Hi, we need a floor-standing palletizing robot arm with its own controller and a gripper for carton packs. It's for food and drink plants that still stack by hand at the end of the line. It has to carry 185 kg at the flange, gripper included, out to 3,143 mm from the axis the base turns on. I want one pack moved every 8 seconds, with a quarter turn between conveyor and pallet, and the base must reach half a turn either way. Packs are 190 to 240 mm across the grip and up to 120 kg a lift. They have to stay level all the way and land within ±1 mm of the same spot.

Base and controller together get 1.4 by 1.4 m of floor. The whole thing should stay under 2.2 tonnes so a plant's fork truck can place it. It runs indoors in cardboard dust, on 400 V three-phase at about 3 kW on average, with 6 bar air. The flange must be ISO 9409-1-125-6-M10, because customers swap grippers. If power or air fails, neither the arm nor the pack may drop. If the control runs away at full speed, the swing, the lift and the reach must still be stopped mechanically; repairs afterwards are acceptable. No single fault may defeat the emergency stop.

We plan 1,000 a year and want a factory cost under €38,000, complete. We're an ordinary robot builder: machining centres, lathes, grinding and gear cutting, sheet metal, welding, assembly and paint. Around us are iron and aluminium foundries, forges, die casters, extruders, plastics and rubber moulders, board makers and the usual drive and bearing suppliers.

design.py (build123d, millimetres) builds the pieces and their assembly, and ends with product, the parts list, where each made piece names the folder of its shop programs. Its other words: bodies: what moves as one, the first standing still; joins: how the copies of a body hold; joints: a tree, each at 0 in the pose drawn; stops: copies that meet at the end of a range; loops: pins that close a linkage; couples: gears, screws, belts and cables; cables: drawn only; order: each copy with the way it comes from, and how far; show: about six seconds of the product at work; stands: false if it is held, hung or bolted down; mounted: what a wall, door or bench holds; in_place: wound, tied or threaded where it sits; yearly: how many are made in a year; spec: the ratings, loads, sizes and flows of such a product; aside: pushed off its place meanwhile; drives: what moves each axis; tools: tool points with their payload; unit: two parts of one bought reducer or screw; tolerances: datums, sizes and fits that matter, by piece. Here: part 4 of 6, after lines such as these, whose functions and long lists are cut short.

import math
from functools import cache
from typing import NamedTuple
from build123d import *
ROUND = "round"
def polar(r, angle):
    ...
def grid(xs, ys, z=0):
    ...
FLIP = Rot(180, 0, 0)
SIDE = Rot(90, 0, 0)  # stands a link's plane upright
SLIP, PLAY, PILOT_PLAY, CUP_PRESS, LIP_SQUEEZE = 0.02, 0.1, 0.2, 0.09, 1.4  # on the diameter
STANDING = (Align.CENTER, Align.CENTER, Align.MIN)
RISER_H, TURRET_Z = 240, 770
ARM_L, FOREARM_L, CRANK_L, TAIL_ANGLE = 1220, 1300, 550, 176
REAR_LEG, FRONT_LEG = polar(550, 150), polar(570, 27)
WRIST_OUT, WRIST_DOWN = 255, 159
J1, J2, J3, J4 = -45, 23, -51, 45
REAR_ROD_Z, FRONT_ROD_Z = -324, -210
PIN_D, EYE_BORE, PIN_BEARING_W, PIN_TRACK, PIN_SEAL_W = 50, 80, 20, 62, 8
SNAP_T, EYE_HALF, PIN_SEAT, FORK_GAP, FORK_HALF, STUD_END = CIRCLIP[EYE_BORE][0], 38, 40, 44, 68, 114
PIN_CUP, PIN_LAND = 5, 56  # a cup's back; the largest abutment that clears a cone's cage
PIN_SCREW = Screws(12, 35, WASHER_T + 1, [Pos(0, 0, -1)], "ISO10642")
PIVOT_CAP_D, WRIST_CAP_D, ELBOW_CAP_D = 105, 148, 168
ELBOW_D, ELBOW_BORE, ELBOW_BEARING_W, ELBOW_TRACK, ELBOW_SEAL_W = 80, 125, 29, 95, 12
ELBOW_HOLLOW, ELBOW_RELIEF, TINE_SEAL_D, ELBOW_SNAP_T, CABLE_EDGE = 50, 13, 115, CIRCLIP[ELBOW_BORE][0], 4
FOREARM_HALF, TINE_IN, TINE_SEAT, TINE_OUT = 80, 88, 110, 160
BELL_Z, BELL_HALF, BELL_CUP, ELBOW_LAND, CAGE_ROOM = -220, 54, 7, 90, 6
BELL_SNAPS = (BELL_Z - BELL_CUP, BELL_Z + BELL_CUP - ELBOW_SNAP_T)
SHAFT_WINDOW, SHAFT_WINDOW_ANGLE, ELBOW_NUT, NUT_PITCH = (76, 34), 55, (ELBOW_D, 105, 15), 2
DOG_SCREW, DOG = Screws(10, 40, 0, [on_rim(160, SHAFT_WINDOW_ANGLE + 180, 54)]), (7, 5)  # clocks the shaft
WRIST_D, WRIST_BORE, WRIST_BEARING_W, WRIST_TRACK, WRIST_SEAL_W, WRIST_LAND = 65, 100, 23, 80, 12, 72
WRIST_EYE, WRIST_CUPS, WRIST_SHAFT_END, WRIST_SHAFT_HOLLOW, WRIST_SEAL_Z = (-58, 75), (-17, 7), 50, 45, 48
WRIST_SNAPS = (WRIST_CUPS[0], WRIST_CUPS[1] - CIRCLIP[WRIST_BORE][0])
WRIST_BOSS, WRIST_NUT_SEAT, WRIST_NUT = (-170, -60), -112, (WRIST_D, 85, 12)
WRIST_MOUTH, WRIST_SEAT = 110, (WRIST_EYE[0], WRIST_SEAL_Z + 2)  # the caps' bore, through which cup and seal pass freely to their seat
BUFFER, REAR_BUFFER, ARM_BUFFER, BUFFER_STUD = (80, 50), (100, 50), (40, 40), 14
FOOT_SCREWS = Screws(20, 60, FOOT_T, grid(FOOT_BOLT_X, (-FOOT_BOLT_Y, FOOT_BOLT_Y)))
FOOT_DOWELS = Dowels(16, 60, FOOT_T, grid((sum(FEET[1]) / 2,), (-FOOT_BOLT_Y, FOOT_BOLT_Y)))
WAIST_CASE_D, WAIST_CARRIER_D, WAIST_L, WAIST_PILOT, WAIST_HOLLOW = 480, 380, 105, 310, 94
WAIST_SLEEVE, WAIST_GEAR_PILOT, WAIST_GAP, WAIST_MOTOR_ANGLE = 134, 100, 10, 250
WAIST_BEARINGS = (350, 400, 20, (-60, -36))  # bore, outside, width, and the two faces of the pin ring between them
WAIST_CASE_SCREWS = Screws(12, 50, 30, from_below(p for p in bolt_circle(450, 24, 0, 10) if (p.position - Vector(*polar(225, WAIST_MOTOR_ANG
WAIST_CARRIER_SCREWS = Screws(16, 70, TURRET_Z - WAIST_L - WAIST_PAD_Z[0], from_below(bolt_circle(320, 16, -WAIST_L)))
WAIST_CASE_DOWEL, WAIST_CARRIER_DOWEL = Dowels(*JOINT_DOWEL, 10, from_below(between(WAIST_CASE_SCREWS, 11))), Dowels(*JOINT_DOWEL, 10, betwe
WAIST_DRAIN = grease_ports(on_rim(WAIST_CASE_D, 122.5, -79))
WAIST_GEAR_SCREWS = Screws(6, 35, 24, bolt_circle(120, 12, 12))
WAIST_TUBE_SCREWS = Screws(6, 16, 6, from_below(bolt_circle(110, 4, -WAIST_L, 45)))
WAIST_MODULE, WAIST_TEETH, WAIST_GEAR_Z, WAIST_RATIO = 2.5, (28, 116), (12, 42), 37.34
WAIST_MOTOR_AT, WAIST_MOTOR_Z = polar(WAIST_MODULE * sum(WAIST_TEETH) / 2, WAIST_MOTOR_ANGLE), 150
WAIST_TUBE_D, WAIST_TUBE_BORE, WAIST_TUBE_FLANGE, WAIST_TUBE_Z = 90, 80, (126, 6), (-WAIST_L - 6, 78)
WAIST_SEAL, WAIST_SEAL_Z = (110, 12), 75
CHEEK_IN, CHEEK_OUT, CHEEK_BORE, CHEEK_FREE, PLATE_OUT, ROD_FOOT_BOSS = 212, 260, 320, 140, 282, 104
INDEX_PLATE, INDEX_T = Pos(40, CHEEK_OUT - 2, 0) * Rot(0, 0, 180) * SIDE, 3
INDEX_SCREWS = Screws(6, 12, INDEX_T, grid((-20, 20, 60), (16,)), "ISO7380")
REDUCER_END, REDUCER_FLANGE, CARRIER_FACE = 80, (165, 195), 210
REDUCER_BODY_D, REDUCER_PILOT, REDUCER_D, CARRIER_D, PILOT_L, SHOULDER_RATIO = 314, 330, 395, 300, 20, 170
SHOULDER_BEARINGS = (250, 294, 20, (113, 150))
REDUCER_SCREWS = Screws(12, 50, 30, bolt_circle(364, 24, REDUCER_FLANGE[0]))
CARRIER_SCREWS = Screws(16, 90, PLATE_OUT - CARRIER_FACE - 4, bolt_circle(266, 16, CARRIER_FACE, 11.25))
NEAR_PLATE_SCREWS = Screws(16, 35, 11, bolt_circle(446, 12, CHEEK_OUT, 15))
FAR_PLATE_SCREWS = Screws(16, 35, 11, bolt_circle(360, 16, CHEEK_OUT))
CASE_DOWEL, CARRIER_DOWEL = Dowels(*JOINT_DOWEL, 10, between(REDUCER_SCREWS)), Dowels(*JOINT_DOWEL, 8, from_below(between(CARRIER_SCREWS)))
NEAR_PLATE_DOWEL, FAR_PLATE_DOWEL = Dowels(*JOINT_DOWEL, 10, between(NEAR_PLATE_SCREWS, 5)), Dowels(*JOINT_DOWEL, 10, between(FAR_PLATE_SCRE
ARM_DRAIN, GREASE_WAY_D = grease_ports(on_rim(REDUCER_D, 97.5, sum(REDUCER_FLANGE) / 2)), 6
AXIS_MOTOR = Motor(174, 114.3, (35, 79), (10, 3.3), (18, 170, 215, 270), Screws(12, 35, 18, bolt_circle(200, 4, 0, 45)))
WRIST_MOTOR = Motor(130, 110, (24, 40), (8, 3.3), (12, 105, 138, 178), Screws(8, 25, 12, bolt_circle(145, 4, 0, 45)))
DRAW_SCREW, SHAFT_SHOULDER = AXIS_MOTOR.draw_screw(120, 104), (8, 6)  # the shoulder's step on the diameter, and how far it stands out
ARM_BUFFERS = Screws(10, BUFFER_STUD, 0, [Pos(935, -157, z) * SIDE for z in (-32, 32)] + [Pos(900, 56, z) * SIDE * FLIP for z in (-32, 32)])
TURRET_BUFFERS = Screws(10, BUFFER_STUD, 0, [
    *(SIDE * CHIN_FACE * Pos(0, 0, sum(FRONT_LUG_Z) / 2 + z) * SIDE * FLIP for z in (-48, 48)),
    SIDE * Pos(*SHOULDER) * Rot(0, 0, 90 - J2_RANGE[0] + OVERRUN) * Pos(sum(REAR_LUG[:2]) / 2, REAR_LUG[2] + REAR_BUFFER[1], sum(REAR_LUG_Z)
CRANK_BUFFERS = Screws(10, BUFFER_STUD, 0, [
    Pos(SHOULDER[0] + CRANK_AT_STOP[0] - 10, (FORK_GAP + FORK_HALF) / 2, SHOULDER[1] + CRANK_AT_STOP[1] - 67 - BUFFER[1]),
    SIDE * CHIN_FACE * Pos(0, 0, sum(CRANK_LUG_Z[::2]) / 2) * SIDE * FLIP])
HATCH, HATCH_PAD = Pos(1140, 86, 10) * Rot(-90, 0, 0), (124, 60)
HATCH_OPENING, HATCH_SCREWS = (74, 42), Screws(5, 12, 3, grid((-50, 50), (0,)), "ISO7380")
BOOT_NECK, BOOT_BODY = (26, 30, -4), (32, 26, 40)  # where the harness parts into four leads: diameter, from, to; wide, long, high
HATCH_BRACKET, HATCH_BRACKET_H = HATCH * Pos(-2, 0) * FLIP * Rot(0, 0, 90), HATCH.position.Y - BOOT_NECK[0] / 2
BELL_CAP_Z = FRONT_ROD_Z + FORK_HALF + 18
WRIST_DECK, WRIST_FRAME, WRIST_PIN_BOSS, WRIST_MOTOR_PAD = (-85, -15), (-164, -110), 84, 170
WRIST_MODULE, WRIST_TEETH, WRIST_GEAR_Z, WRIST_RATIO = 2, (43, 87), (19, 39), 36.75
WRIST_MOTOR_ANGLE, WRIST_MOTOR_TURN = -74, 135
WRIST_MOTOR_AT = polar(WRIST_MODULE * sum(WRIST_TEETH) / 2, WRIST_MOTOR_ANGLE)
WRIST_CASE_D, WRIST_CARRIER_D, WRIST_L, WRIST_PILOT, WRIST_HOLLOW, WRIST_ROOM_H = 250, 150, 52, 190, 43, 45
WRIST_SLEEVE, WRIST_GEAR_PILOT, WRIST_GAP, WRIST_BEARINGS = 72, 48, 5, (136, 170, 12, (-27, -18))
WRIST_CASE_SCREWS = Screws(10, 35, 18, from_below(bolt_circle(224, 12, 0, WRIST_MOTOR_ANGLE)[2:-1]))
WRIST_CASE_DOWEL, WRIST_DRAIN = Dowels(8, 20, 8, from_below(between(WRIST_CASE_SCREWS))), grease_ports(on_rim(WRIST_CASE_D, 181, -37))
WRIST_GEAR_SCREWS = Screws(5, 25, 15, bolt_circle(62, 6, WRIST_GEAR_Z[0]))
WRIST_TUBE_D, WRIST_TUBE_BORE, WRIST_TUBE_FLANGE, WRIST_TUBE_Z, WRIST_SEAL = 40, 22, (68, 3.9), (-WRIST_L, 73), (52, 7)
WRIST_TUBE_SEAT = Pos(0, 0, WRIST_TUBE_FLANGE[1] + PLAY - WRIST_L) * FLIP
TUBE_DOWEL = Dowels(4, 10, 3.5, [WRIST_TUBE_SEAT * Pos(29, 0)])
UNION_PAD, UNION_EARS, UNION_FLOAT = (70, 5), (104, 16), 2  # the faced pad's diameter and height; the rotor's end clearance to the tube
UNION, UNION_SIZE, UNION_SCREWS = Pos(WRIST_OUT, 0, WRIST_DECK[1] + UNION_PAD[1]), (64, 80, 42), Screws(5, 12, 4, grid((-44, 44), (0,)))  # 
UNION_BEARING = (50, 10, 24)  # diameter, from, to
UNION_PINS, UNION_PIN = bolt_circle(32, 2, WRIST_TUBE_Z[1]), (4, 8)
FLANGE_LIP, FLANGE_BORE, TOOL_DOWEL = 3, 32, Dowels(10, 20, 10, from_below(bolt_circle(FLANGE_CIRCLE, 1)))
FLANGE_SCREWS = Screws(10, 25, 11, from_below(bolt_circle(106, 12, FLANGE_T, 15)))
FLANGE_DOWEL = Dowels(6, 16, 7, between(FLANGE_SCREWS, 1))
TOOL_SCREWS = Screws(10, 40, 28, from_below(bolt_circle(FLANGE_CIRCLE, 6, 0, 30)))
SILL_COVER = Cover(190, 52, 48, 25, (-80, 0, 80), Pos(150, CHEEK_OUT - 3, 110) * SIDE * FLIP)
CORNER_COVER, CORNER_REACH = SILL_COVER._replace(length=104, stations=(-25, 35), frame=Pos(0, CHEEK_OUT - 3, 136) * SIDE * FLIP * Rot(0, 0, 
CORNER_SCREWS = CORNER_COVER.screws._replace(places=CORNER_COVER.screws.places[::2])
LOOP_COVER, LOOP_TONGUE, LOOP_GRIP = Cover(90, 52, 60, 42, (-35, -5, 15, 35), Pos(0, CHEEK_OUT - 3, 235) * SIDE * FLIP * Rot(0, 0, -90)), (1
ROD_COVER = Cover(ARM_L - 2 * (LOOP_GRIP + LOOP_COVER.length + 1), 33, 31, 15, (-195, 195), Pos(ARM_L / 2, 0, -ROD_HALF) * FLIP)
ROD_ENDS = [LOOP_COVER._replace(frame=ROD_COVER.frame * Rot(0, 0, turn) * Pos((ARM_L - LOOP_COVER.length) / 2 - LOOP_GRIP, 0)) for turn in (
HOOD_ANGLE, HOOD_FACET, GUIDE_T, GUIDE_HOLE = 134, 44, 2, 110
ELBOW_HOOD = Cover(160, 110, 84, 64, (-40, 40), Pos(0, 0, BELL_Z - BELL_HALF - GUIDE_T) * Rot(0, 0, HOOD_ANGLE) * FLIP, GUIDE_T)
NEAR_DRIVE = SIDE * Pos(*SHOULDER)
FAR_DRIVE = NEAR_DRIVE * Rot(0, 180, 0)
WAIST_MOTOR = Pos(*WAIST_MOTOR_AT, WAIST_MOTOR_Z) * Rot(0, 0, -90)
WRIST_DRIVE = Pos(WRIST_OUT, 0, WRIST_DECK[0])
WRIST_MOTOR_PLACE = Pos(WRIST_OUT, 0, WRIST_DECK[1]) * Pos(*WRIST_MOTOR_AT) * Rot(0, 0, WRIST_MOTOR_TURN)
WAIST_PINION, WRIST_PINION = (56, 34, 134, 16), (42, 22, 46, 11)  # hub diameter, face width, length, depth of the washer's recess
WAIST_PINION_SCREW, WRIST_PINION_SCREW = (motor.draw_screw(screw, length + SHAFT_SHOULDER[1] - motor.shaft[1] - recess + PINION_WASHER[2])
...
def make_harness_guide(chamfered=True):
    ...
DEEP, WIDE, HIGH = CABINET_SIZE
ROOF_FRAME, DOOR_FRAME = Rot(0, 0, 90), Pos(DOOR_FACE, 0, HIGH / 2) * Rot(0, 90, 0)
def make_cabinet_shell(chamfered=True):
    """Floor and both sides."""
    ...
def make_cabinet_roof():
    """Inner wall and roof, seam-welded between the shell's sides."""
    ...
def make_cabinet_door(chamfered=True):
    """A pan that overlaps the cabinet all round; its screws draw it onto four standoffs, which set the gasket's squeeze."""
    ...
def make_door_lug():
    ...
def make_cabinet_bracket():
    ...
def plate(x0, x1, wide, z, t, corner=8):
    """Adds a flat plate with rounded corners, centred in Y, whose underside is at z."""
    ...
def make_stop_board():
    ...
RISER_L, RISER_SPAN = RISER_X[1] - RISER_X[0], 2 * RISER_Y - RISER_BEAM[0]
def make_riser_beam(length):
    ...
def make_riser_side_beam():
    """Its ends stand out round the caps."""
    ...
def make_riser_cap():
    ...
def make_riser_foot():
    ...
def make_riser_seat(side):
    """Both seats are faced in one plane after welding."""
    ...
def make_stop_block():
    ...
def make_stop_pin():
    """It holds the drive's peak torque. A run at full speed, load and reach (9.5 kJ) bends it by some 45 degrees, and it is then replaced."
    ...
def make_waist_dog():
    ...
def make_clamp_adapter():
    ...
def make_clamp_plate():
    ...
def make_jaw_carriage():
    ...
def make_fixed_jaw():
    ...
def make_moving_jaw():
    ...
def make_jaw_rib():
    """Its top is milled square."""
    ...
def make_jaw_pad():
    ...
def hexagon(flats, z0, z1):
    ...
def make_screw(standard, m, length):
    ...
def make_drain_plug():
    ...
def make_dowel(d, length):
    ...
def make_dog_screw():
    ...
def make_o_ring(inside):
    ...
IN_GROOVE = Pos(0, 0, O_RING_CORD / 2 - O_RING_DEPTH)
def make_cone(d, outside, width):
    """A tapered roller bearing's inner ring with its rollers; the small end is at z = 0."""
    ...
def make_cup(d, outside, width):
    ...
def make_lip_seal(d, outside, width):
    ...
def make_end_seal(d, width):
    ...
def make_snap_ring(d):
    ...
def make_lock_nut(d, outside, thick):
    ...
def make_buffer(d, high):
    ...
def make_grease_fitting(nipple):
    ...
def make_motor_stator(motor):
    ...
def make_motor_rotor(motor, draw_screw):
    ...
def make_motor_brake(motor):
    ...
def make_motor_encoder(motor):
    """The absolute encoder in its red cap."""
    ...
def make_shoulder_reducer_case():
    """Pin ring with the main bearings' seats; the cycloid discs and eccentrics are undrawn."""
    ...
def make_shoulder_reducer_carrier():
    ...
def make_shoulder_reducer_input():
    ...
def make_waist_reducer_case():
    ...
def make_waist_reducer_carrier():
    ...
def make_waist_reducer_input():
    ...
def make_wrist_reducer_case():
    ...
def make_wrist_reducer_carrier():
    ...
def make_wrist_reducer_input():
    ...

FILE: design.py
def make_union_stator():
    """Its pilot centres it in the seal's bore."""
    (d, high, rotor), (long, wide) = UNION_SIZE, UNION_EARS
    with BuildPart() as stator:
        add([bore(d, 0, high), bore(WRIST_SEAL[0] - PLAY, 1 - UNION_PAD[1], 0)])
        plate(-long / 2, long / 2, wide, 0, UNION_SCREWS.grip, 6)
        cut(bore(rotor, -UNION_PAD[1], high - 8), bore(*UNION_BEARING))
        drill(UNION_SCREWS)
    return stator.part


def make_union_rotor():
    """It hangs in its own bearings, clear of the tube's end, and its pins slide in their holes."""
    (_, high, d), end, (pin_d, pin_l) = UNION_SIZE, WRIST_TUBE_Z[1] + UNION_FLOAT, UNION_PIN
    seat, (collar, low, top) = UNION.position.Z - WRIST_DECK[0], UNION_BEARING
    with BuildPart() as rotor:
        add([bore(d - PLAY, end, seat + high - 9), bore(collar - PLAY, seat + low, seat + top - PLAY)])
        add([place * bore(pin_d - 0.5, UNION_FLOAT - pin_l, UNION_FLOAT) for place in UNION_PINS])
    return rotor.part


def make_harness_boot():
    """Shrunk onto the harness, whose cores and hose run on through it uncut."""
    (d, start, end), (wide, long, high) = BOOT_NECK, BOOT_BODY
    with BuildPart() as boot:
        with Locations((0, end - long / 2)):
            Box(*BOOT_BODY)
        fillet(boot.edges().filter_by(Axis.Y), 4)
        add(SIDE * bore(d, -start, -end))
        cut(SIDE * bore(HARNESS_D, -start, long))
        with Locations((0, end - long / 2 - 2)):
            Box(wide - 3, long, high - 3, mode=Mode.SUBTRACT)
    return boot.part


def make_junction_box():
    long, wide, high = JUNCTION_BOX
    with BuildPart() as box:
        plate(-long / 2, long / 2, wide, 0, high, 6)
        plate(-long / 2 - 16, long / 2 + 16, 24, 0, JUNCTION_SCREWS.grip, 6)
        drill(JUNCTION_SCREWS)
    return box.part


def unit_base(unit, high=None, screws=None):
    """Adds a bought unit's foot, or its whole case, with its tapped holes."""
    long, wide, tall = unit.size
    plate(-long / 2, long / 2, wide, 0, high or tall, 5)
    tap(screws or unit.screws)


def make_cased_unit(unit, screws=None):
    """A plain case with a lid's seam."""
    long, wide, high = unit.size
    with BuildPart() as part:
        unit_base(unit, high - 14, screws)
        plate(1 - long / 2, long / 2 - 1, wide - 2, high - 14, 2, 4)
        plate(-long / 2, long / 2, wide, high - 12, 12, 5)
    return part.part


def make_transformer():
    long, wide, high = TRANSFORMER.size
    with BuildPart() as part:
        unit_base(TRANSFORMER, 24)
        Box(80, wide - 10, high, align=STANDING)
        with Locations(grid((0,), (-135, 0, 135), 45)):
            Box(long - 40, 125, high - 80, align=STANDING)
    return part.part


def make_servo_amplifier():
    """Power stage with its finned sink behind, DC link board with its capacitors, and the control board on top."""
    (long, wide, high), (tall, broad, deep) = AMPLIFIER.size, HEAT_SINK
    with BuildPart() as part:
        unit_base(AMPLIFIER, 50)
        for z in (70, high - 10):
            plate(-long / 2, long / 2, wide, z, 10, 5)
        with Locations(grid((-70, 70), (-160, -80, 0, 80, 160), 50)):
            Cylinder(22, high - 55, align=STANDING)
        with Locations((0, 0, -deep)):
            Box(tall - 4, broad - 4, deep, align=STANDING)
            with GridLocations(0, 16, 1, 20):
                Box(tall, 11, deep - 10, align=STANDING, mode=Mode.SUBTRACT)
    return part.part


def make_discharge_resistor():
    """Its fan blows up through a duct that stands off the wall on two feet."""
    long, wide, high = RESISTOR.size
    with BuildPart() as part:
        unit_base(RESISTOR)
        Box(long - 50, wide, 22, align=STANDING, mode=Mode.SUBTRACT)
        with Locations((0, 0, 32)), GridLocations(0, 12, 1, 5):
            Box(long, 7, high - 40, align=STANDING, mode=Mode.SUBTRACT)
    return part.part


def make_robot_socket():
    tall, wide, deep = SOCKET_WINDOW
    with BuildPart() as part:
        unit_base(ROBOT_SOCKET)
        Box(tall - 2, wide - 2, 2 * deep)
    return part.part


def make_cell_socket():
    """With its plug."""
    inside, outside = CELL_SOCKET
    return revolved([(0, inside), (GLAND_D, inside), (GLAND_D, -CABINET_T), (32, -CABINET_T), (32, -8), (28, -8), (28, 15 - outside), (18, -outside), (0, -outside)])


def make_breaker():
    with BuildPart() as part:
        unit_base(BREAKER)
        add(BREAKER.place.inverse() * HANDLE * hexagon(10, -20, 25))
    return part.part


def make_breaker_handle():
    with BuildPart() as part:
        add([bore(HANDLE_D, -14, -CABINET_T), bore(BUTTON_D, -CABINET_T, 12)])
        with Locations((0, 0, -24)):
            Box(HANDLE_D - 4, 18, 22)
        cut(hexagon(11, -24, 12))
    return part.part


def make_filter():
    """A louvred frame; the filter mat in it is undrawn."""
    high, clear = FAN.size[2], FAN_WINDOW[0] - 12
    with BuildPart() as part:
        unit_base(FAN, screws=FAN_SCREWS)
        Box(clear, clear, high - 5, align=STANDING, mode=Mode.SUBTRACT)
        with Locations((0, 0, high - 2.5)), GridLocations(14, 0, 11, 1):
            Box(6, clear, 16, rotation=(0, 40, 0), mode=Mode.SUBTRACT)
    return part.part


def make_fan():
    side, _, deep = FAN_WINDOW
    with BuildPart() as part:
        plate(1 - side / 2, side / 2 - 1, side - 2, -deep, deep)
        cut(ring(56, side - 37, -deep, 0))
        with Locations((0, 0, -deep / 2)), PolarLocations(49, 7):
            Box(50, 34, 2, rotation=(35, 0, 0))
        add(make_filter())
    return part.part


def make_door_gasket():
    """Drawn free; the cabinet's edge sinks a third of the way in."""
    wide, thick, over = GASKET
    with BuildPart() as gasket:
        with BuildSketch():
            Rectangle(HIGH + 2 * over, WIDE + 2 * over)
            Rectangle(HIGH + 2 * (over - wide), WIDE + 2 * (over - wide), mode=Mode.SUBTRACT)
        extrude(amount=thick)
    return gasket.part


def make_stop_button():
    return revolved([(0, 45), (BUTTON_D, 45), (BUTTON_D, -CABINET_T), (30, -CABINET_T), (30, -12), (18, -12), (18, -20), (40, -20), (40, -28), (28, -34), (0, -34)])


def make_mains_gland():
    with BuildPart() as gland:
        add([bore(GLAND_D, -CABINET_T, 8), hexagon(30, -30, -CABINET_T)])
        cut(bore(MAINS_D, -30, 8))
    return gland.part


def make_nut(m, flats, high):
    with BuildPart() as nut:
        add(hexagon(flats, 0, high))
        cut(bore(m, 0, high))
    return nut.part


def stacked(main, *riders, high=TIE_BRACKET[2]):
    """Where cables lie on a bracket's tongue, across it and in height: a thick one."""
    across_it = [sum(riders) / 2 - sum(riders[:k]) - d / 2 for k, d in enumerate(riders)]
    return [(0, high + main / 2), *((x, high + main / 2 + math.sqrt((main + d) ** 2 / 4 - x ** 2)) for x, d in zip(across_it, riders))]


def make_cable_tie(*cables, high=TIE_BRACKET[2]):
    wide, (band, thick, along) = TIE_BRACKET[0], TIE
    main, *riders = [(*at, d / 2, ROUND) for at, d in zip(stacked(*cables, high=high), cables)]
    loop = [*((side * (wide / 2 + 0.3), high - TIE_BRACKET_T, 0) for side in (-1, 1)), main, *riders, *[main] * bool(riders)]
    with BuildPart() as tie:
        add(Pos(0, along) * across(loop, -thick, band / 2))
        with Locations((0, along, high - TIE_BRACKET_T - 4)):
            Box(10, band + 4, 8)
        cut(Pos(0, along) * across(loop, reach=band))
    return tie.part


def make_earth_lug():
    with BuildPart() as lug:
        extrude(outline([(0, 0, 5.5, ROUND), (-2, -14, 0), (2, -14, 0)]), EARTH_LUG_T, dir=(0, 0, 1))
        add(Pos(0, 0, 3.2) * SIDE * bore(6, 10, 18))
        Hole(3.25)
    return lug.part


def make_guide_rail():
    with BuildPart() as rail:
        Box(*RAIL, align=STANDING)
        with Locations(grid((0,), (-RAIL[1] / 2, RAIL[1] / 2), 10)):
            Box(RAIL[0], 5, 4, mode=Mode.SUBTRACT)
        drill(RAIL_SCREWS, 10)
    return rail.part


def make_guide_block():
    long, _, high = GUIDE_BLOCK
    with BuildPart() as block:
        with Locations((0, 0, GUIDE_H - high)):
            Box(*GUIDE_BLOCK, align=STANDING)
        Box(long, RAIL[1] + 0.1, RAIL[2] + 0.05, align=STANDING, mode=Mode.SUBTRACT)
        with Locations(grid((0,), (-RAIL[1] / 2, RAIL[1] / 2), 10)):
            Box(long, 4.9, 3.9)
        tap(BLOCK_SCREWS)
    return block.part


def make_cylinder_barrel():
    d, rod, square, long = CYLINDER
    with BuildPart() as barrel:
        plate(-square / 2, square / 2, square, 0, long, 6)
        cut(bore(d, 18, long - 15), bore(rod + 0.1, long - 15, long))
        tap(CYLINDER_SCREWS)
        cut(*(port * bore(PORT[0], -PORT[2] - 1, 0) for port in CYLINDER_PORTS))
    return barrel.part


def make_hose_fitting(tee):
    high, branch, arm = FITTING
    with BuildPart() as fitting:
        add([bore(PORT[0], -PORT[2], 0), hexagon(14, 0, 6), bore(13.5, 6, high)])
        if tee:
            add(Pos(0, 0, branch) * SIDE * bore(12, 0, arm))
            cut(Pos(0, 0, branch) * SIDE * turned([(0, 0), (4, 0), (4, 8), (8, 8), (8, arm), (0, arm)]))
        cut(bore(5, -PORT[2], high), bore(8, high - 9, high))
    return fitting.part


def make_cylinder_rod():
    d, rod, _, long = CYLINDER
    with BuildPart() as piston:
        add([bore(d - 0.1, 18 + JAW_STROKE, long - 15), bore(rod, long - 15, 2 * JAW_X - COUPLING[1])])
        tap(COUPLING_STUD)
    return piston.part


def make_rod_coupling():
    """It floats sideways and tilts, so that the jaw's flexing does not bend the rod; its inside is undrawn."""
    d, long = COUPLING
    with BuildPart() as coupling:
        add([COUPLING_STUD.places[0] * solid for solid in (bore(COUPLING_STUD.m, -COUPLING_STUD.length, 0), hexagon(17, 0, 5), bore(d, 5, long))])
        tap(PISTON_SCREWS)
    return coupling.part


# ---------------------------------------------------------------- the pose

RISER = Rot(0, 0, -J1)
PEDESTAL = RISER * Pos(0, 0, RISER_H)
CONTROLLER = PEDESTAL * CABINET
TURRET = Pos(0, 0, RISER_H + TURRET_Z)
WAIST_BASE = TURRET * RISER
AT_SHOULDER = TURRET * NEAR_DRIVE
AT_ELBOW = AT_SHOULDER * Pos(*polar(ARM_L, 90 - J2))
AT_WRIST = AT_ELBOW * Pos(*polar(FOREARM_L, J3))
LOWER_ARM = AT_SHOULDER * Rot(0, 0, 90 - J2)
CRANK = AT_SHOULDER * Rot(0, 0, J3 + TAIL_ANGLE)
FOREARM = AT_ELBOW * Rot(0, 0, J3)
REAR_LINK = AT_SHOULDER * Pos(*polar(CRANK_L, J3 + TAIL_ANGLE)) * Rot(0, 0, 90 - J2)
REAR_ROD = AT_SHOULDER * Pos(*REAR_LEG, REAR_ROD_Z) * Rot(0, 0, 90 - J2)
FRONT_ROD = AT_ELBOW * Pos(*FRONT_LEG, FRONT_ROD_Z) * Rot(0, 0, J3)
WRIST = Pos(AT_WRIST.position)
WRIST_GEARING = WRIST * WRIST_DRIVE
WRIST_OUTPUT = WRIST_GEARING * Rot(0, 0, J4)
TOOL = WRIST * Pos(WRIST_OUT, 0, -WRIST_DOWN) * Rot(0, 0, J4)

DRIVES = [TURRET * FAR_DRIVE, AT_SHOULDER]  # shoulder, elbow
CASES = [LOWER_ARM * FLIP, CRANK]
MOTORS = [TURRET * WAIST_MOTOR, *(drive * Pos(0, 0, PLATE_OUT) for drive in DRIVES)]
FLANGE_MOTOR = WRIST * WRIST_MOTOR_PLACE
WAIST_MESH, WRIST_MESH = Rot(0, 0, WAIST_MOTOR_ANGLE + 180), Rot(0, 0, WRIST_MOTOR_ANGLE + 180)  # a pinion's tooth points at its wheel
WAIST_PINION_AT = TURRET * Pos(*WAIST_MOTOR_AT, WAIST_GEAR_Z[0] - 2) * WAIST_MESH
WRIST_PINION_AT = WRIST_GEARING * Pos(*WRIST_MOTOR_AT, WRIST_GEAR_Z[0] - 1) * WRIST_MESH
WAIST_INPUT = TURRET * Rot(0, 0, WAIST_MOTOR_ANGLE + 180 / WAIST_TEETH[1])
WRIST_INPUT = WRIST_GEARING * Rot(0, 0, WRIST_MOTOR_ANGLE + 180 / WRIST_TEETH[1])


class Pivot(NamedTuple):
    place: Location
    eye: str
    host: str
    fork: bool


PIVOTS = [Pivot(REAR_LINK, "rear link", "crank", True), Pivot(REAR_LINK * Pos(ARM_L, 0), "rear link", "forearm", True),
          Pivot(FRONT_ROD, "front rod", "bell crank", True), Pivot(FRONT_ROD * Pos(FOREARM_L, 0), "front rod", "wrist", False),
          Pivot(REAR_ROD, "rear rod", "turret", False), Pivot(REAR_ROD * Pos(ARM_L, 0), "rear rod", "bell crank", False)]
EYES, FORKS, STUDS = [p.place for p in PIVOTS], [p.place for p in PIVOTS if p.fork], [p.place for p in PIVOTS if not p.fork]
WASHERS = [p.place * Pos(0, 0, FORK_HALF if p.fork else STUD_END) for p in PIVOTS]


def near(z):
    return Pos(0, 0, z)


def far(z):
    return Pos(0, 0, z) * FLIP


PIVOT_BEARINGS = [eye * side for eye in EYES for side in (near(PIN_CUP), far(-PIN_CUP))]
ELBOW_BEARINGS = [AT_ELBOW * side for side in (near(TINE_SEAT), far(-TINE_SEAT), near(BELL_Z + BELL_CUP), far(BELL_Z - BELL_CUP))]
WRIST_PIVOT_BEARINGS = [AT_WRIST * near(WRIST_CUPS[1]), AT_WRIST * far(WRIST_CUPS[0])]
LOOP_COVERS = [TURRET * LOOP_COVER.frame, *(REAR_ROD * end.frame for end in ROD_ENDS)]
CABINET_UNITS = {"Transformer-1": TRANSFORMER, "Contactor-1": CONTACTORS[0], "Contactor-2": CONTACTORS[1], "Discharge resistor-1": RESISTOR, "Battery box-1": BATTERY_BOX,
                 "Robot socket-1": ROBOT_SOCKET, "Servo amplifier-1": AMPLIFIER, "Main computer-1": COMPUTER, "Power supply-1": POWER_SUPPLY, "Breaker-1": BREAKER,
                 "Fuse block-1": FUSE_BLOCK, "Air unit-1": AIR_UNIT}
RIBS, FILTERS = [TOOL * place for place in FIXED_RIBS + MOVING_RIBS], [CONTROLLER * unit.place for unit in (FAN, OUTLET)]
WAIST_ROTOR, WRIST_ROTOR = Pos(MOTORS[0].position) * WAIST_MESH, Pos(FLANGE_MOTOR.position) * WRIST_MESH


def placed(piece, places, shift=Pos()):
    return [place * shift * piece for place in places]


def fitted(screws, *frames):
    return placed(make_screw(screws.standard, screws.m, screws.length), screws.moved(*frames).places, near(screws.grip))


def main_bearings(make, bearings, *frames):
    *sizes, (low, high) = bearings
    return placed(make(*sizes), [frame * side for frame in frames for side in (far(low), near(high))])


def pinned(dowels, *frames):
    return placed(make_dowel(dowels.d, dowels.length), dowels.moved(*frames).places, near(dowels.proud - dowels.length))


EARTH_POINTS = [CONTROLLER * EARTH_STUDS[0], TURRET * TURRET_EARTH, WRIST * WRIST_EARTH, CONTROLLER * EARTH_STUDS[1]]
TIE_POINTS = [TURRET * place for place in TIE_BRACKETS]
NIPPLES = TURRET_INLET.moved(TURRET).places + WRIST_INLET.moved(WRIST).places + PLATE_GREASE.moved(*DRIVES).places[::2]
VENTS = TURRET_VENTS.moved(TURRET).places + WRIST_VENTS.moved(WRIST).places + PLATE_GREASE.moved(*DRIVES).places[1::2]
DRAINS = WAIST_DRAIN.moved(TURRET).places + WRIST_DRAIN.moved(WRIST_GEARING).places + ARM_DRAIN.moved(*CASES).places
BEAM_Z = RISER_FOOT[2] + RISER_BEAM[1] / 2
RISER_CAPS = [RISER * Pos(x, y, BEAM_Z) * Rot(0, turn, 0) for x, turn in zip(RISER_X, (-90, 90)) for y in (-RISER_Y, RISER_Y)]
ARM_STOPS, TURRET_STOPS, CRANK_STOPS = ARM_BUFFERS.moved(LOWER_ARM).places, TURRET_BUFFERS.moved(TURRET).places, CRANK_BUFFERS.moved(TURRET).places

if __name__ == "__main__":
    assembly = Compound(children=[
        *placed(make_riser_foot(), [RISER * Pos(x, 0) * Rot(0, 0, turn) for x in RISER_STATIONS for turn in (0, 180)], Pos(0, RISER_Y + 40)),  # Riser foot
        *placed(make_riser_side_beam(), [RISER * Pos(sum(RISER_X) / 2, y, BEAM_Z) for y in (-RISER_Y, RISER_Y)]),  # Riser side beam
        *placed(make_riser_beam(RISER_SPAN), [RISER * Pos(x, 0, BEAM_Z) * Rot(0, 0, 90) for x in RISER_STATIONS]),  # Riser cross beam
        *placed(make_riser_cap(), RISER_CAPS),  # Riser cap
        PEDESTAL * Pos(0, RISER_Y) * make_riser_seat(1),  # Left riser seat-1
        PEDESTAL * Pos(0, -RISER_Y) * make_riser_seat(-1),  # Right riser seat-1
        PEDESTAL * make_pedestal(),  # Pedestal-1
        *fitted(FOOT_SCREWS, PEDESTAL),  # Foot screw
        *pinned(FOOT_DOWELS, PEDESTAL),  # Foot dowel
        PEDESTAL * WAIST_STOP * make_stop_block(),  # Stop block-1
        PEDESTAL * WAIST_STOP * make_stop_pin(),  # Stop pin-1
        *fitted(STOP_SCREWS, PEDESTAL * WAIST_STOP),  # Stop screw

        WAIST_BASE * make_waist_reducer_carrier(),  # Waist reducer carrier-1
        TURRET * make_waist_reducer_case(),  # Waist reducer case-1
        WAIST_INPUT * make_waist_reducer_input(),  # Waist reducer input-1
        *main_bearings(make_cone, WAIST_BEARINGS, TURRET),  # Waist bearing inner ring
        *main_bearings(make_cup, WAIST_BEARINGS, TURRET),  # Waist bearing outer ring
        TURRET * near(WAIST_GAP - WAIST_L) * make_lip_seal(WAIST_CARRIER_D, WAIST_CARRIER_D + 24, 12),  # Waist reducer seal-1
        TURRET * IN_GROOVE * make_o_ring(WAIST_O_RING),  # Waist O-ring-1
        *fitted(WAIST_CARRIER_SCREWS, WAIST_BASE),  # Waist carrier screw
        *fitted(WAIST_CASE_SCREWS, TURRET),  # Waist case screw

        *pinned(WAIST_CARRIER_DOWEL, WAIST_BASE),  # Waist carrier dowel
        *pinned(WAIST_CASE_DOWEL, TURRET),  # Waist case dowel
        WAIST_BASE * make_waist_tube(),  # Waist tube-1
        WAIST_BASE * far(-WAIST_L) * IN_GROOVE * make_o_ring(WAIST_TUBE_D),  # Waist tube O-ring-1
        *fitted(WAIST_TUBE_SCREWS, WAIST_BASE),  # Waist tube screw
        TURRET * far(WAIST_SEAL_Z) * make_lip_seal(WAIST_TUBE_D, *WAIST_SEAL),  # Waist tube seal-1
        WAIST_INPUT * make_waist_gear(),  # Waist gear-1
        *fitted(WAIST_GEAR_SCREWS, WAIST_INPUT),  # Waist gear screw, thread lock
        WAIST_PINION_AT * make_waist_pinion(),  # Waist pinion-1
        *placed(bush(*DRAW_WASHER), [WAIST_PINION_AT * far(WAIST_PINION[3]), WRIST_PINION_AT * far(WRIST_PINION[3])]),  # Pinion washer
        *fitted(WAIST_PINION_SCREW, WAIST_ROTOR),  # Waist pinion screw, thread lock
        TURRET * make_turret(),  # Turret-1
        TURRET * WAIST_DOG * make_waist_dog(),  # Waist dog-1
        *fitted(WAIST_DOG_SCREWS, TURRET * WAIST_DOG),  # Waist dog screw, thread lock
        TURRET * INDEX_PLATE * make_index_plate(),  # Index plate-1
        *fitted(INDEX_SCREWS, TURRET * INDEX_PLATE),  # Index screw, thread lock
        *placed(make_grease_fitting(True), NIPPLES),  # Grease nipple
        *placed(make_grease_fitting(False), VENTS),  # Grease plug
        *placed(make_drain_plug(), DRAINS),  # Drain plug

        *placed(make_motor_stator(AXIS_MOTOR), MOTORS),  # Axis motor stator
        *placed(make_motor_rotor(AXIS_MOTOR, DRAW_SCREW), [WAIST_ROTOR, *MOTORS[1:]]),  # Axis motor rotor
        *placed(make_motor_brake(AXIS_MOTOR), MOTORS),  # Axis motor brake
        *placed(make_motor_encoder(AXIS_MOTOR), MOTORS),  # Axis motor encoder
        *placed(make_o_ring(MOTOR_O_RING), [*MOTORS, FLANGE_MOTOR], FLIP * IN_GROOVE),  # Motor O-ring
        *fitted(AXIS_MOTOR.screws, *MOTORS),  # Axis motor screw
        DRIVES[0] * make_shoulder_motor_plate(),  # Shoulder motor plate-1
        DRIVES[1] * make_elbow_motor_plate(),  # Elbow motor plate-1
        *fitted(FAR_PLATE_SCREWS, DRIVES[0]),  # Shoulder plate screw, thread lock
        *fitted(NEAR_PLATE_SCREWS, DRIVES[1]),  # Elbow plate screw, thread lock
        *pinned(FAR_PLATE_DOWEL, DRIVES[0]),  # Shoulder plate dowel
        *pinned(NEAR_PLATE_DOWEL, DRIVES[1]),  # Elbow plate dowel
        *placed(make_shoulder_reducer_case(), CASES),  # Arm reducer case
        *placed(make_shoulder_reducer_carrier(), DRIVES),  # Arm reducer carrier
        *placed(make_shoulder_reducer_input(), DRIVES),  # Arm reducer input
        *fitted(DRAW_SCREW, *MOTORS[1:]),  # Draw screw, thread lock
        *main_bearings(make_cone, SHOULDER_BEARINGS, *DRIVES),  # Arm bearing inner ring
        *main_bearings(make_cup, SHOULDER_BEARINGS, *DRIVES),  # Arm bearing outer ring
        *placed(make_lip_seal(CARRIER_D, CARRIER_D + 24, 12), DRIVES, far(REDUCER_FLANGE[1])),  # Arm reducer seal
        *placed(make_o_ring(CARRIER_O_RING), DRIVES, near(CARRIER_FACE) * IN_GROOVE),  # Carrier O-ring
        *fitted(CARRIER_SCREWS, *DRIVES),  # Arm carrier screw
        *fitted(REDUCER_SCREWS, *CASES),  # Arm case screw
        *pinned(CARRIER_DOWEL, *DRIVES),  # Arm carrier dowel
        *pinned(CASE_DOWEL, *CASES),  # Arm case dowel

        LOWER_ARM * make_lower_arm(),  # Lower arm-1
        CRANK * make_crank(),  # Crank-1
        REAR_LINK * make_rear_link(),  # Rear link-1
        FOREARM * make_forearm(),  # Forearm-1
        AT_ELBOW * make_bell_crank(),  # Bell crank-1
        REAR_ROD * make_rear_rod(),  # Rear rod-1
        FRONT_ROD * make_front_rod(),  # Front rod-1
        *placed(make_buffer(*BUFFER), TURRET_STOPS[:2] + CRANK_STOPS),  # Buffer
        TURRET_STOPS[2] * make_buffer(*REAR_BUFFER),  # Rear buffer-1
        *placed(make_buffer(*ARM_BUFFER), ARM_STOPS),  # Arm buffer

        *placed(make_fork_pin(), FORKS),  # Fork pin
        *placed(make_stud_pin(), STUDS),  # Stud pin
        *placed(make_cone(PIN_D, EYE_BORE, PIN_BEARING_W), PIVOT_BEARINGS),  # Pivot bearing cone
        *placed(make_cup(PIN_D, EYE_BORE, PIN_BEARING_W), PIVOT_BEARINGS),  # Pivot bearing cup
        *placed(make_snap_ring(EYE_BORE), PIVOT_BEARINGS, near(-SNAP_T)),  # Pivot snap ring
        *placed(bush(*PIVOT_SHIM), EYES, near(-PIN_CUP)),  # Pivot shim
        *placed(make_lip_seal(PIN_TRACK, EYE_BORE, PIN_SEAL_W), [eye * far(EYE_HALF) for eye in EYES] + [eye * near(-EYE_HALF) for eye in FORKS]),  # Pivot seal
        *placed(bush(*PIVOT_SPACER), EYES, far(PIN_SEAT)),  # Pivot spacer
        *placed(make_pivot_washer(), WASHERS),  # Pivot washer
        *fitted(PIN_SCREW, *WASHERS),  # Pivot screw, thread lock
        *placed(make_cap(PIVOT_CAP_D, EYE_BORE), [p.place * far(-FORK_HALF if p.fork else -EYE_HALF) for p in PIVOTS] + [AT_ELBOW * Pos(*FRONT_LEG, BELL_CAP_Z)]),  # Pivot cap

        FOREARM * Rot(0, 0, SHAFT_WINDOW_ANGLE) * make_elbow_shaft(),  # Elbow shaft-1
        FOREARM * DOG_SCREW.places[0] * near(-DOG[1]) * make_dog_screw(),  # Elbow set screw, thread lock-1
        *placed(make_cone(ELBOW_D, ELBOW_BORE, ELBOW_BEARING_W), ELBOW_BEARINGS),  # Elbow bearing cone
        *placed(make_cup(ELBOW_D, ELBOW_BORE, ELBOW_BEARING_W), ELBOW_BEARINGS),  # Elbow bearing cup
        *placed(make_snap_ring(ELBOW_BORE), [AT_ELBOW * near(z) for z in BELL_SNAPS]),  # Elbow snap ring
        *placed(bush(*TINE_SPACER), [AT_ELBOW * near(FOREARM_HALF), AT_ELBOW * far(-FOREARM_HALF)]),  # Tine spacer
        AT_ELBOW * near(BELL_Z - BELL_CUP) * bush(*ELBOW_SHIM),  # Elbow shim-1
        AT_ELBOW * far(ELBOW_SHAFT[-1][1]) * make_end_seal(ELBOW_HOLLOW, 7),  # Elbow shaft seal-1
        AT_ELBOW * far(-ELBOW_NUT_SEAT) * bush(*BELL_SPACER),  # Bell crank spacer-1
        *placed(make_lip_seal(ELBOW_TRACK, TINE_SEAL_D, ELBOW_SEAL_W), [AT_ELBOW * near(TINE_IN + 2), AT_ELBOW * far(-TINE_IN - 2)]),  # Tine seal
        *placed(make_lip_seal(ELBOW_TRACK, ELBOW_BORE, ELBOW_SEAL_W), [AT_ELBOW * side for side in (near(1 - TINE_OUT), far(BELL_Z + BELL_HALF), near(BELL_Z - BELL_HALF))]),  # Elbow seal
        AT_ELBOW * near(ELBOW_NUT_SEAT) * make_lock_nut(*ELBOW_NUT),  # Elbow lock nut-1
        AT_ELBOW * near(TINE_OUT) * make_cap(ELBOW_CAP_D, ELBOW_BORE),  # Elbow cap-1

        AT_WRIST * make_wrist_shaft(),  # Wrist shaft-1
        *placed(make_wrist_liner(), [AT_WRIST * near(WRIST_SHAFT_END), AT_WRIST * far(WRIST_SHAFT[-1][1])]),  # Wrist liner
        *placed(make_cone(WRIST_D, WRIST_BORE, WRIST_BEARING_W), WRIST_PIVOT_BEARINGS),  # Wrist bearing cone
        *placed(make_cup(WRIST_D, WRIST_BORE, WRIST_BEARING_W), WRIST_PIVOT_BEARINGS),  # Wrist bearing cup
        *placed(make_snap_ring(WRIST_BORE), [AT_WRIST * near(z) for z in WRIST_SNAPS]),  # Wrist snap ring
        *placed(make_lip_seal(WRIST_TRACK, WRIST_BORE, WRIST_SEAL_W), [AT_WRIST * near(WRIST_EYE[0]), AT_WRIST * far(WRIST_SEAL_Z)]),  # Wrist pivot seal
        AT_WRIST * near(WRIST_BOSS[1]) * bush(*WRIST_SPACER),  # Wrist spacer-1
        AT_WRIST * near(WRIST_CUPS[0]) * bush(*WRIST_SHIM),  # Wrist shim-1
        FOREARM * HATCH * make_forearm_cover(),  # Forearm cover-1
        FOREARM * HATCH_BRACKET * make_cable_bracket(HATCH_BRACKET_H),  # Forearm bracket-1
        FOREARM * HATCH_BRACKET * near(HATCH.position.Y) * make_harness_boot(),  # Harness boot-1
        FOREARM * HATCH_BRACKET * make_cable_tie(BOOT_NECK[0], high=HATCH_BRACKET_H),  # Boot tie-1
        *fitted(HATCH_SCREWS, FOREARM * HATCH),  # Forearm cover screw, thread lock
        AT_WRIST * far(WRIST_NUT_SEAT) * make_lock_nut(*WRIST_NUT),  # Wrist lock nut-1
        *placed(make_cap(WRIST_CAP_D, WRIST_MOUTH), [AT_WRIST * near(WRIST_EYE[1]), AT_WRIST * far(WRIST_BOSS[0])]),  # Wrist cap

        WRIST * make_wrist_housing(),  # Wrist housing-1
        WRIST_GEARING * make_wrist_reducer_case(),  # Wrist reducer case-1
        WRIST_OUTPUT * make_wrist_reducer_carrier(),  # Wrist reducer carrier-1
        WRIST_INPUT * make_wrist_reducer_input(),  # Wrist reducer input-1
        *main_bearings(make_cone, WRIST_BEARINGS, WRIST_GEARING),  # Flange bearing inner ring
        *main_bearings(make_cup, WRIST_BEARINGS, WRIST_GEARING),  # Flange bearing outer ring
        WRIST_GEARING * near(WRIST_GAP - WRIST_L) * make_lip_seal(WRIST_CARRIER_D, WRIST_CARRIER_D + 24, 7),  # Wrist reducer seal-1
        WRIST_GEARING * IN_GROOVE * make_o_ring(WRIST_O_RING),  # Wrist O-ring-1
        *fitted(WRIST_CASE_SCREWS, WRIST_GEARING),  # Wrist case screw
        *pinned(WRIST_CASE_DOWEL, WRIST_GEARING),  # Wrist case dowel
        WRIST_INPUT * make_wrist_gear(),  # Wrist gear-1
        *fitted(WRIST_GEAR_SCREWS, WRIST_INPUT),  # Wrist gear screw, thread lock
        WRIST_PINION_AT * make_wrist_pinion(),  # Wrist pinion-1
        *fitted(WRIST_PINION_SCREW, WRIST_ROTOR),  # Wrist pinion screw, thread lock
        WRIST_OUTPUT * make_wrist_tube(),  # Wrist tube-1
        *pinned(TUBE_DOWEL, WRIST_OUTPUT),  # Tube dowel
        WRIST * UNION * make_union_stator(),  # Rotary union stator-1
        WRIST_OUTPUT * make_union_rotor(),  # Rotary union rotor-1
        *fitted(UNION_SCREWS, WRIST * UNION),  # Union screw, thread lock
        WRIST_GEARING * WRIST_TUBE_SEAT * IN_GROOVE * make_o_ring(WRIST_TUBE_D),  # Wrist tube O-ring-1
        WRIST * Pos(WRIST_OUT, 0) * far(WRIST_DECK[1]) * make_lip_seal(WRIST_TUBE_D, *WRIST_SEAL),  # Wrist tube seal-1
        FLANGE_MOTOR * make_motor_stator(WRIST_MOTOR),  # Wrist motor stator-1
        WRIST_ROTOR * make_motor_rotor(WRIST_MOTOR, WRIST_PINION_SCREW),  # Wrist motor rotor-1
        FLANGE_MOTOR * make_motor_brake(WRIST_MOTOR),  # Wrist motor brake-1
        FLANGE_MOTOR * make_motor_encoder(WRIST_MOTOR),  # Wrist motor encoder-1
        *fitted(WRIST_MOTOR.screws, FLANGE_MOTOR),  # Wrist motor screw
        WRIST * JUNCTION * make_junction_box(),  # Junction box-1
        *fitted(JUNCTION_SCREWS, WRIST * JUNCTION),  # Junction screw, thread lock
        TOOL * make_tool_flange(),  # Tool flange-1
        *fitted(FLANGE_SCREWS, TOOL),  # Flange screw
        *pinned(FLANGE_DOWEL, TOOL),  # Flange dowel

        *placed(make_cable_bracket(), TIE_POINTS),  # Cable bracket
        *fitted(TIE_BRACKET_SCREW, *TIE_POINTS),  # Bracket screw, thread lock
        *placed(make_cable_tie(POWER_CABLE_D, ENCODER_CABLE_D, BRAKE_CABLE_D), TIE_POINTS[:3]),  # Cable tie
        TIE_POINTS[3] * make_cable_tie(HARNESS_D, BOND_D),  # Harness tie-1
        TURRET * cover_end(LOOP_COVER) * make_grommet(LOOP_COVER),  # Post grommet-1
        *placed(make_grommet(LOOP_COVER), [REAR_ROD * cover_end(end) for end in ROD_ENDS]),  # Rod grommet
        AT_ELBOW * cover_end(ELBOW_HOOD) * make_grommet(ELBOW_HOOD),  # Hood grommet-1
        TURRET * SILL_COVER.frame * make_cover(SILL_COVER),  # Turret cable cover-1
        TURRET * CORNER_COVER.frame * make_corner_cover(),  # Corner cover-1
        *placed(make_loop_cover(), LOOP_COVERS),  # Loop cover
        REAR_ROD * ROD_COVER.frame * make_rod_cable_cover(),  # Rod cable cover-1
        AT_ELBOW * near(BELL_Z - BELL_HALF - GUIDE_T) * make_harness_guide(),  # Harness guide-1
        AT_ELBOW * ELBOW_HOOD.frame * make_elbow_hood(),  # Elbow hood-1
        *fitted(SILL_COVER.screws, TURRET * SILL_COVER.frame),  # Turret cover screw, thread lock
        *fitted(CORNER_SCREWS, TURRET * CORNER_COVER.frame),  # Corner cover screw, thread lock
        *fitted(LOOP_COVER.screws, *LOOP_COVERS),  # Loop cover screw, thread lock
        *fitted(ROD_COVER.screws, REAR_ROD * ROD_COVER.frame),  # Rod cover screw, thread lock
        *fitted(ELBOW_HOOD.screws, AT_ELBOW * ELBOW_HOOD.frame),  # Hood screw, thread lock

        CONTROLLER * make_cabinet_shell(),  # Cabinet shell-1
        CONTROLLER * make_cabinet_roof(),  # Cabinet roof-1
        CONTROLLER * make_cabinet_door(),  # Cabinet door-1
        *placed(make_cabinet_bracket(), [PEDESTAL * place for place in BRACKET_PLACES]),  # Cabinet bracket
        *fitted(LEDGE_SCREWS.moved(*BRACKET_PLACES), PEDESTAL),  # Ledge screw
        *placed(make_door_lug(), [CONTROLLER * lug for lug in DOOR_LUGS]),  # Door lug
        *placed(ring(DOOR_SCREWS.m, DOOR_STANDOFF_D, 0, STANDOFF_L), [CONTROLLER * lug for lug in DOOR_LUGS], DOOR_STANDOFF),  # Door standoff
        CONTROLLER * DOOR_FRAME * near(CABINET_T) * make_door_gasket(),  # Door gasket-1
        *fitted(DOOR_SCREWS, CONTROLLER),  # Door screw
        CONTROLLER * TRANSFORMER.place * make_transformer(),  # Transformer-1
        *placed(make_cased_unit(CONTACTORS[0]), [CONTROLLER * unit.place for unit in CONTACTORS]),  # Contactor
        CONTROLLER * RESISTOR.place * make_discharge_resistor(),  # Discharge resistor-1
        CONTROLLER * BATTERY_BOX.place * make_cased_unit(BATTERY_BOX),  # Battery box-1
        CONTROLLER * AIR_UNIT.place * make_cased_unit(AIR_UNIT),  # Air unit-1
        CONTROLLER * FUSE_BLOCK.place * make_cased_unit(FUSE_BLOCK),  # Fuse block-1
        CONTROLLER * ROBOT_SOCKET.place * make_robot_socket(),  # Robot socket-1
        CONTROLLER * AMPLIFIER.place * make_servo_amplifier(),  # Servo amplifier-1
        CONTROLLER * COMPUTER.place * make_cased_unit(COMPUTER),  # Main computer-1
        CONTROLLER * POWER_SUPPLY.place * make_cased_unit(POWER_SUPPLY),  # Power supply-1
        CONTROLLER * BREAKER.place * make_breaker(),  # Breaker-1
        CONTROLLER * HANDLE * make_breaker_handle(),  # Breaker handle-1
        CONTROLLER * FAN.place * make_fan(),  # Fan-1
        CONTROLLER * OUTLET.place * make_filter(),  # Outlet filter-1
        *fitted(FAN_SCREWS, *FILTERS),  # Fan screw
        *[screw for unit in CABINET_UNITS.values() for screw in fitted(unit.screws, CONTROLLER * unit.place)],  # Unit screw
        CONTROLLER * STOP_BUTTON * make_stop_button(),  # Stop button-1
        CONTROLLER * MAINS_GLAND * make_mains_gland(),  # Mains gland-1
        *placed(make_cell_socket(), [CONTROLLER * place for place in CELL_SOCKETS]),  # Cell socket
        *placed(make_nut(BUTTON_D, 27, 5), [CONTROLLER * place for place in (STOP_BUTTON, HANDLE)]),  # Panel nut
        *placed(make_nut(GLAND_D, 32, 6), [CONTROLLER * place for place in (MAINS_GLAND, *CELL_SOCKETS)]),  # Gland nut
        *placed(revolved([(0, 0), (EARTH_STUD_SIZE[0], 0), EARTH_STUD_SIZE, (0, EARTH_STUD_SIZE[1])]), EARTH_POINTS[::3], near(-CABINET_T)),  # Earth stud
        *placed(ring(6.4, 11, 0, EARTH_WASHER_T), EARTH_POINTS),  # Earth lock washer
        *placed(make_earth_lug(), EARTH_POINTS, near(EARTH_WASHER_T)),  # Earth lug
        *placed(make_nut(6, 10, 5.2), EARTH_POINTS[::3], near(EARTH_SCREW.grip)),  # Earth nut
        *fitted(EARTH_SCREW, *EARTH_POINTS[1:3]),  # Earth screw
        *placed(ring(3, 4.2, 0, STANDOFF_L), BOARD_SCREWS.moved(CONTROLLER * BOARD).places, near(-STANDOFF_L)),  # Board standoff
        CONTROLLER * BOARD * make_stop_board(),  # Stop board-1
        *fitted(BOARD_SCREWS, CONTROLLER * BOARD),  # Board screw

        TOOL * make_clamp_adapter(),  # Clamp adapter-1
        *pinned(TOOL_DOWEL, TOOL),  # Tool dowel
        *fitted(TOOL_SCREWS, TOOL),  # Tool screw
        TOOL * make_clamp_plate(),  # Clamp plate-1
        *fitted(CLAMP_SCREWS, TOOL),  # Clamp screw
        *pinned(CLAMP_DOWELS, TOOL),  # Clamp dowel
        TOOL * make_fixed_jaw(),  # Fixed jaw-1
        TOOL * make_jaw_carriage(),  # Jaw carriage-1
        TOOL * make_moving_jaw(),  # Moving jaw-1

        *placed(make_jaw_rib(), RIBS),  # Jaw rib
        *fitted(RIB_SCREWS, *RIBS),  # Rib screw, thread lock
        *pinned(RIB_DOWEL, *RIBS),  # Rib dowel
        *fitted(JAW_SCREWS, *RIBS),  # Jaw screw, thread lock
        *placed(make_jaw_pad(), [TOOL * Rot(0, 0, turn) for turn in (180, 0)], Pos(JAW_X, 0, JAW_END + 10 + JAW_PAD[1] / 2) * Rot(0, -90, 0)),  # Jaw pad
        *placed(make_guide_rail(), [TOOL * place for place in RAIL_PLACES]),  # Guide rail
        *placed(make_guide_block(), [TOOL * place for place in BLOCK_PLACES]),  # Guide block
        *fitted(RAIL_SCREWS.moved(*RAIL_PLACES), TOOL),  # Rail screw
        *fitted(BLOCK_SCREWS.moved(*BLOCK_PLACES), TOOL),  # Block screw
        *placed(make_cylinder_barrel(), [TOOL * place for place in CYLINDER_PLACES]),  # Cylinder barrel
        *placed(make_cylinder_rod(), [TOOL * place for place in CYLINDER_PLACES]),  # Cylinder rod
        *placed(make_rod_coupling(), [TOOL * place for place in CYLINDER_PLACES]),  # Rod coupling
        *placed(make_hose_fitting(True), [TOOL * CYLINDER_PLACES[0] * port for port in CYLINDER_PORTS]),  # Hose tee
        *placed(make_hose_fitting(False), [TOOL * CYLINDER_PLACES[1] * port for port in CYLINDER_PORTS]),  # Hose connector
        *fitted(CYLINDER_SCREWS.moved(*CYLINDER_PLACES), TOOL),  # Cylinder screw
        *fitted(PISTON_SCREWS.moved(*CYLINDER_PLACES), TOOL),  # Piston screw, thread lock
        TOOL * TERMINAL_BOX.place * make_cased_unit(TERMINAL_BOX, TERMINAL_SCREWS),  # Terminal box-1
        *fitted(TERMINAL_SCREWS, TOOL * TERMINAL_BOX.place),  # Terminal box screw
        TOOL * VALVE.place * make_cased_unit(VALVE),  # Solenoid valve-1
        *fitted(VALVE.screws, TOOL * VALVE.place),  # Valve screw
    ])


# ---------------------------------------------------------------- product

YELLOW, GREY, BLACK, PALE = "#f2d21b paint", "#3c4350 paint", "#17181c paint", "#b4c2cc paint"
IRON, DUCTILE, A356, S235, DC01 = "cast iron", "ductile iron", "aluminium A356", "mild steel S235", "steel DC01"
C45, CRMO, GEAR_STEEL, AL6061, NBR, POM = "steel C45", "alloy steel 42CrMo4", "case-hardening steel 16MnCr5", "aluminium 6061-T6", "rubber NBR", "acetal (POM)"
UP, DOWN, NEAR, FAR = [0, 0, 1], [0, 0, -1], [0, -1, 0], [0, 1, 0]

# Each kind of screw, where it stands in the product
SCREWS = {
    "Foot screw": FOOT_SCREWS.moved(PEDESTAL), "Stop screw": STOP_SCREWS.moved(PEDESTAL * WAIST_STOP),
    "Waist dog screw, thread lock": WAIST_DOG_SCREWS.moved(TURRET * WAIST_DOG), "Index screw, thread lock": INDEX_SCREWS.moved(TURRET * INDEX_PLATE),
    "Waist pinion screw, thread lock": WAIST_PINION_SCREW.moved(WAIST_ROTOR), "Wrist pinion screw, thread lock": WRIST_PINION_SCREW.moved(WRIST_ROTOR),
    "Waist carrier screw": WAIST_CARRIER_SCREWS.moved(WAIST_BASE), "Waist case screw": WAIST_CASE_SCREWS.moved(TURRET),
    "Waist tube screw": WAIST_TUBE_SCREWS.moved(WAIST_BASE), "Waist gear screw, thread lock": WAIST_GEAR_SCREWS.moved(WAIST_INPUT),
    "Axis motor screw": AXIS_MOTOR.screws.moved(*MOTORS), "Shoulder plate screw, thread lock": FAR_PLATE_SCREWS.moved(DRIVES[0]), "Elbow plate screw, thread lock": NEAR_PLATE_SCREWS.moved(DRIVES[1]),
    "Arm carrier screw": CARRIER_SCREWS.moved(*DRIVES), "Arm case screw": REDUCER_SCREWS.moved(*CASES), "Pivot screw, thread lock": PIN_SCREW.moved(*WASHERS), "Draw screw, thread lock": DRAW_SCREW.moved(*MOTORS[1:]),
    "Wrist case screw": WRIST_CASE_SCREWS.moved(WRIST_GEARING), "Wrist gear screw, thread lock": WRIST_GEAR_SCREWS.moved(WRIST_INPUT),
    "Wrist motor screw": WRIST_MOTOR.screws.moved(FLANGE_MOTOR), "Junction screw, thread lock": JUNCTION_SCREWS.moved(WRIST * JUNCTION), "Flange screw": FLANGE_SCREWS.moved(TOOL),
    "Turret cover screw, thread lock": SILL_COVER.screws.moved(TURRET * SILL_COVER.frame), "Rod cover screw, thread lock": ROD_COVER.screws.moved(REAR_ROD * ROD_COVER.frame),
    "Hood screw, thread lock": ELBOW_HOOD.screws.moved(AT_ELBOW * ELBOW_HOOD.frame), "Ledge screw": LEDGE_SCREWS.moved(*BRACKET_PLACES).moved(PEDESTAL),
    "Bracket screw, thread lock": TIE_BRACKET_SCREW.moved(*TIE_POINTS), "Earth screw": EARTH_SCREW.moved(*EARTH_POINTS[1:3]),
    "Corner cover screw, thread lock": CORNER_SCREWS.moved(TURRET * CORNER_COVER.frame), "Loop cover screw, thread lock": LOOP_COVER.screws.moved(*LOOP_COVERS),
    "Forearm cover screw, thread lock": HATCH_SCREWS.moved(FOREARM * HATCH), "Union screw, thread lock": UNION_SCREWS.moved(WRIST * UNION), "Fan screw": FAN_SCREWS.moved(*FILTERS),
    "Door screw": DOOR_SCREWS.moved(CONTROLLER), "Board screw": BOARD_SCREWS.moved(CONTROLLER * BOARD),
    "Unit screw": BREAKER.screws._replace(places=[CONTROLLER * unit.place * place for unit in CABINET_UNITS.values() for place in unit.screws.places]),
    "Tool screw": TOOL_SCREWS.moved(TOOL), "Clamp screw": CLAMP_SCREWS.moved(TOOL), "Rib screw, thread lock": RIB_SCREWS.moved(*RIBS), "Jaw screw, thread lock": JAW_SCREWS.moved(*RIBS),
    "Rail screw": RAIL_SCREWS.moved(*RAIL_PLACES).moved(TOOL), "Block screw": BLOCK_SCREWS.moved(*BLOCK_PLACES).moved(TOOL),
    "Cylinder screw": CYLINDER_SCREWS.moved(*CYLINDER_PLACES).moved(TOOL), "Piston screw, thread lock": PISTON_SCREWS.moved(*CYLINDER_PLACES).moved(TOOL),
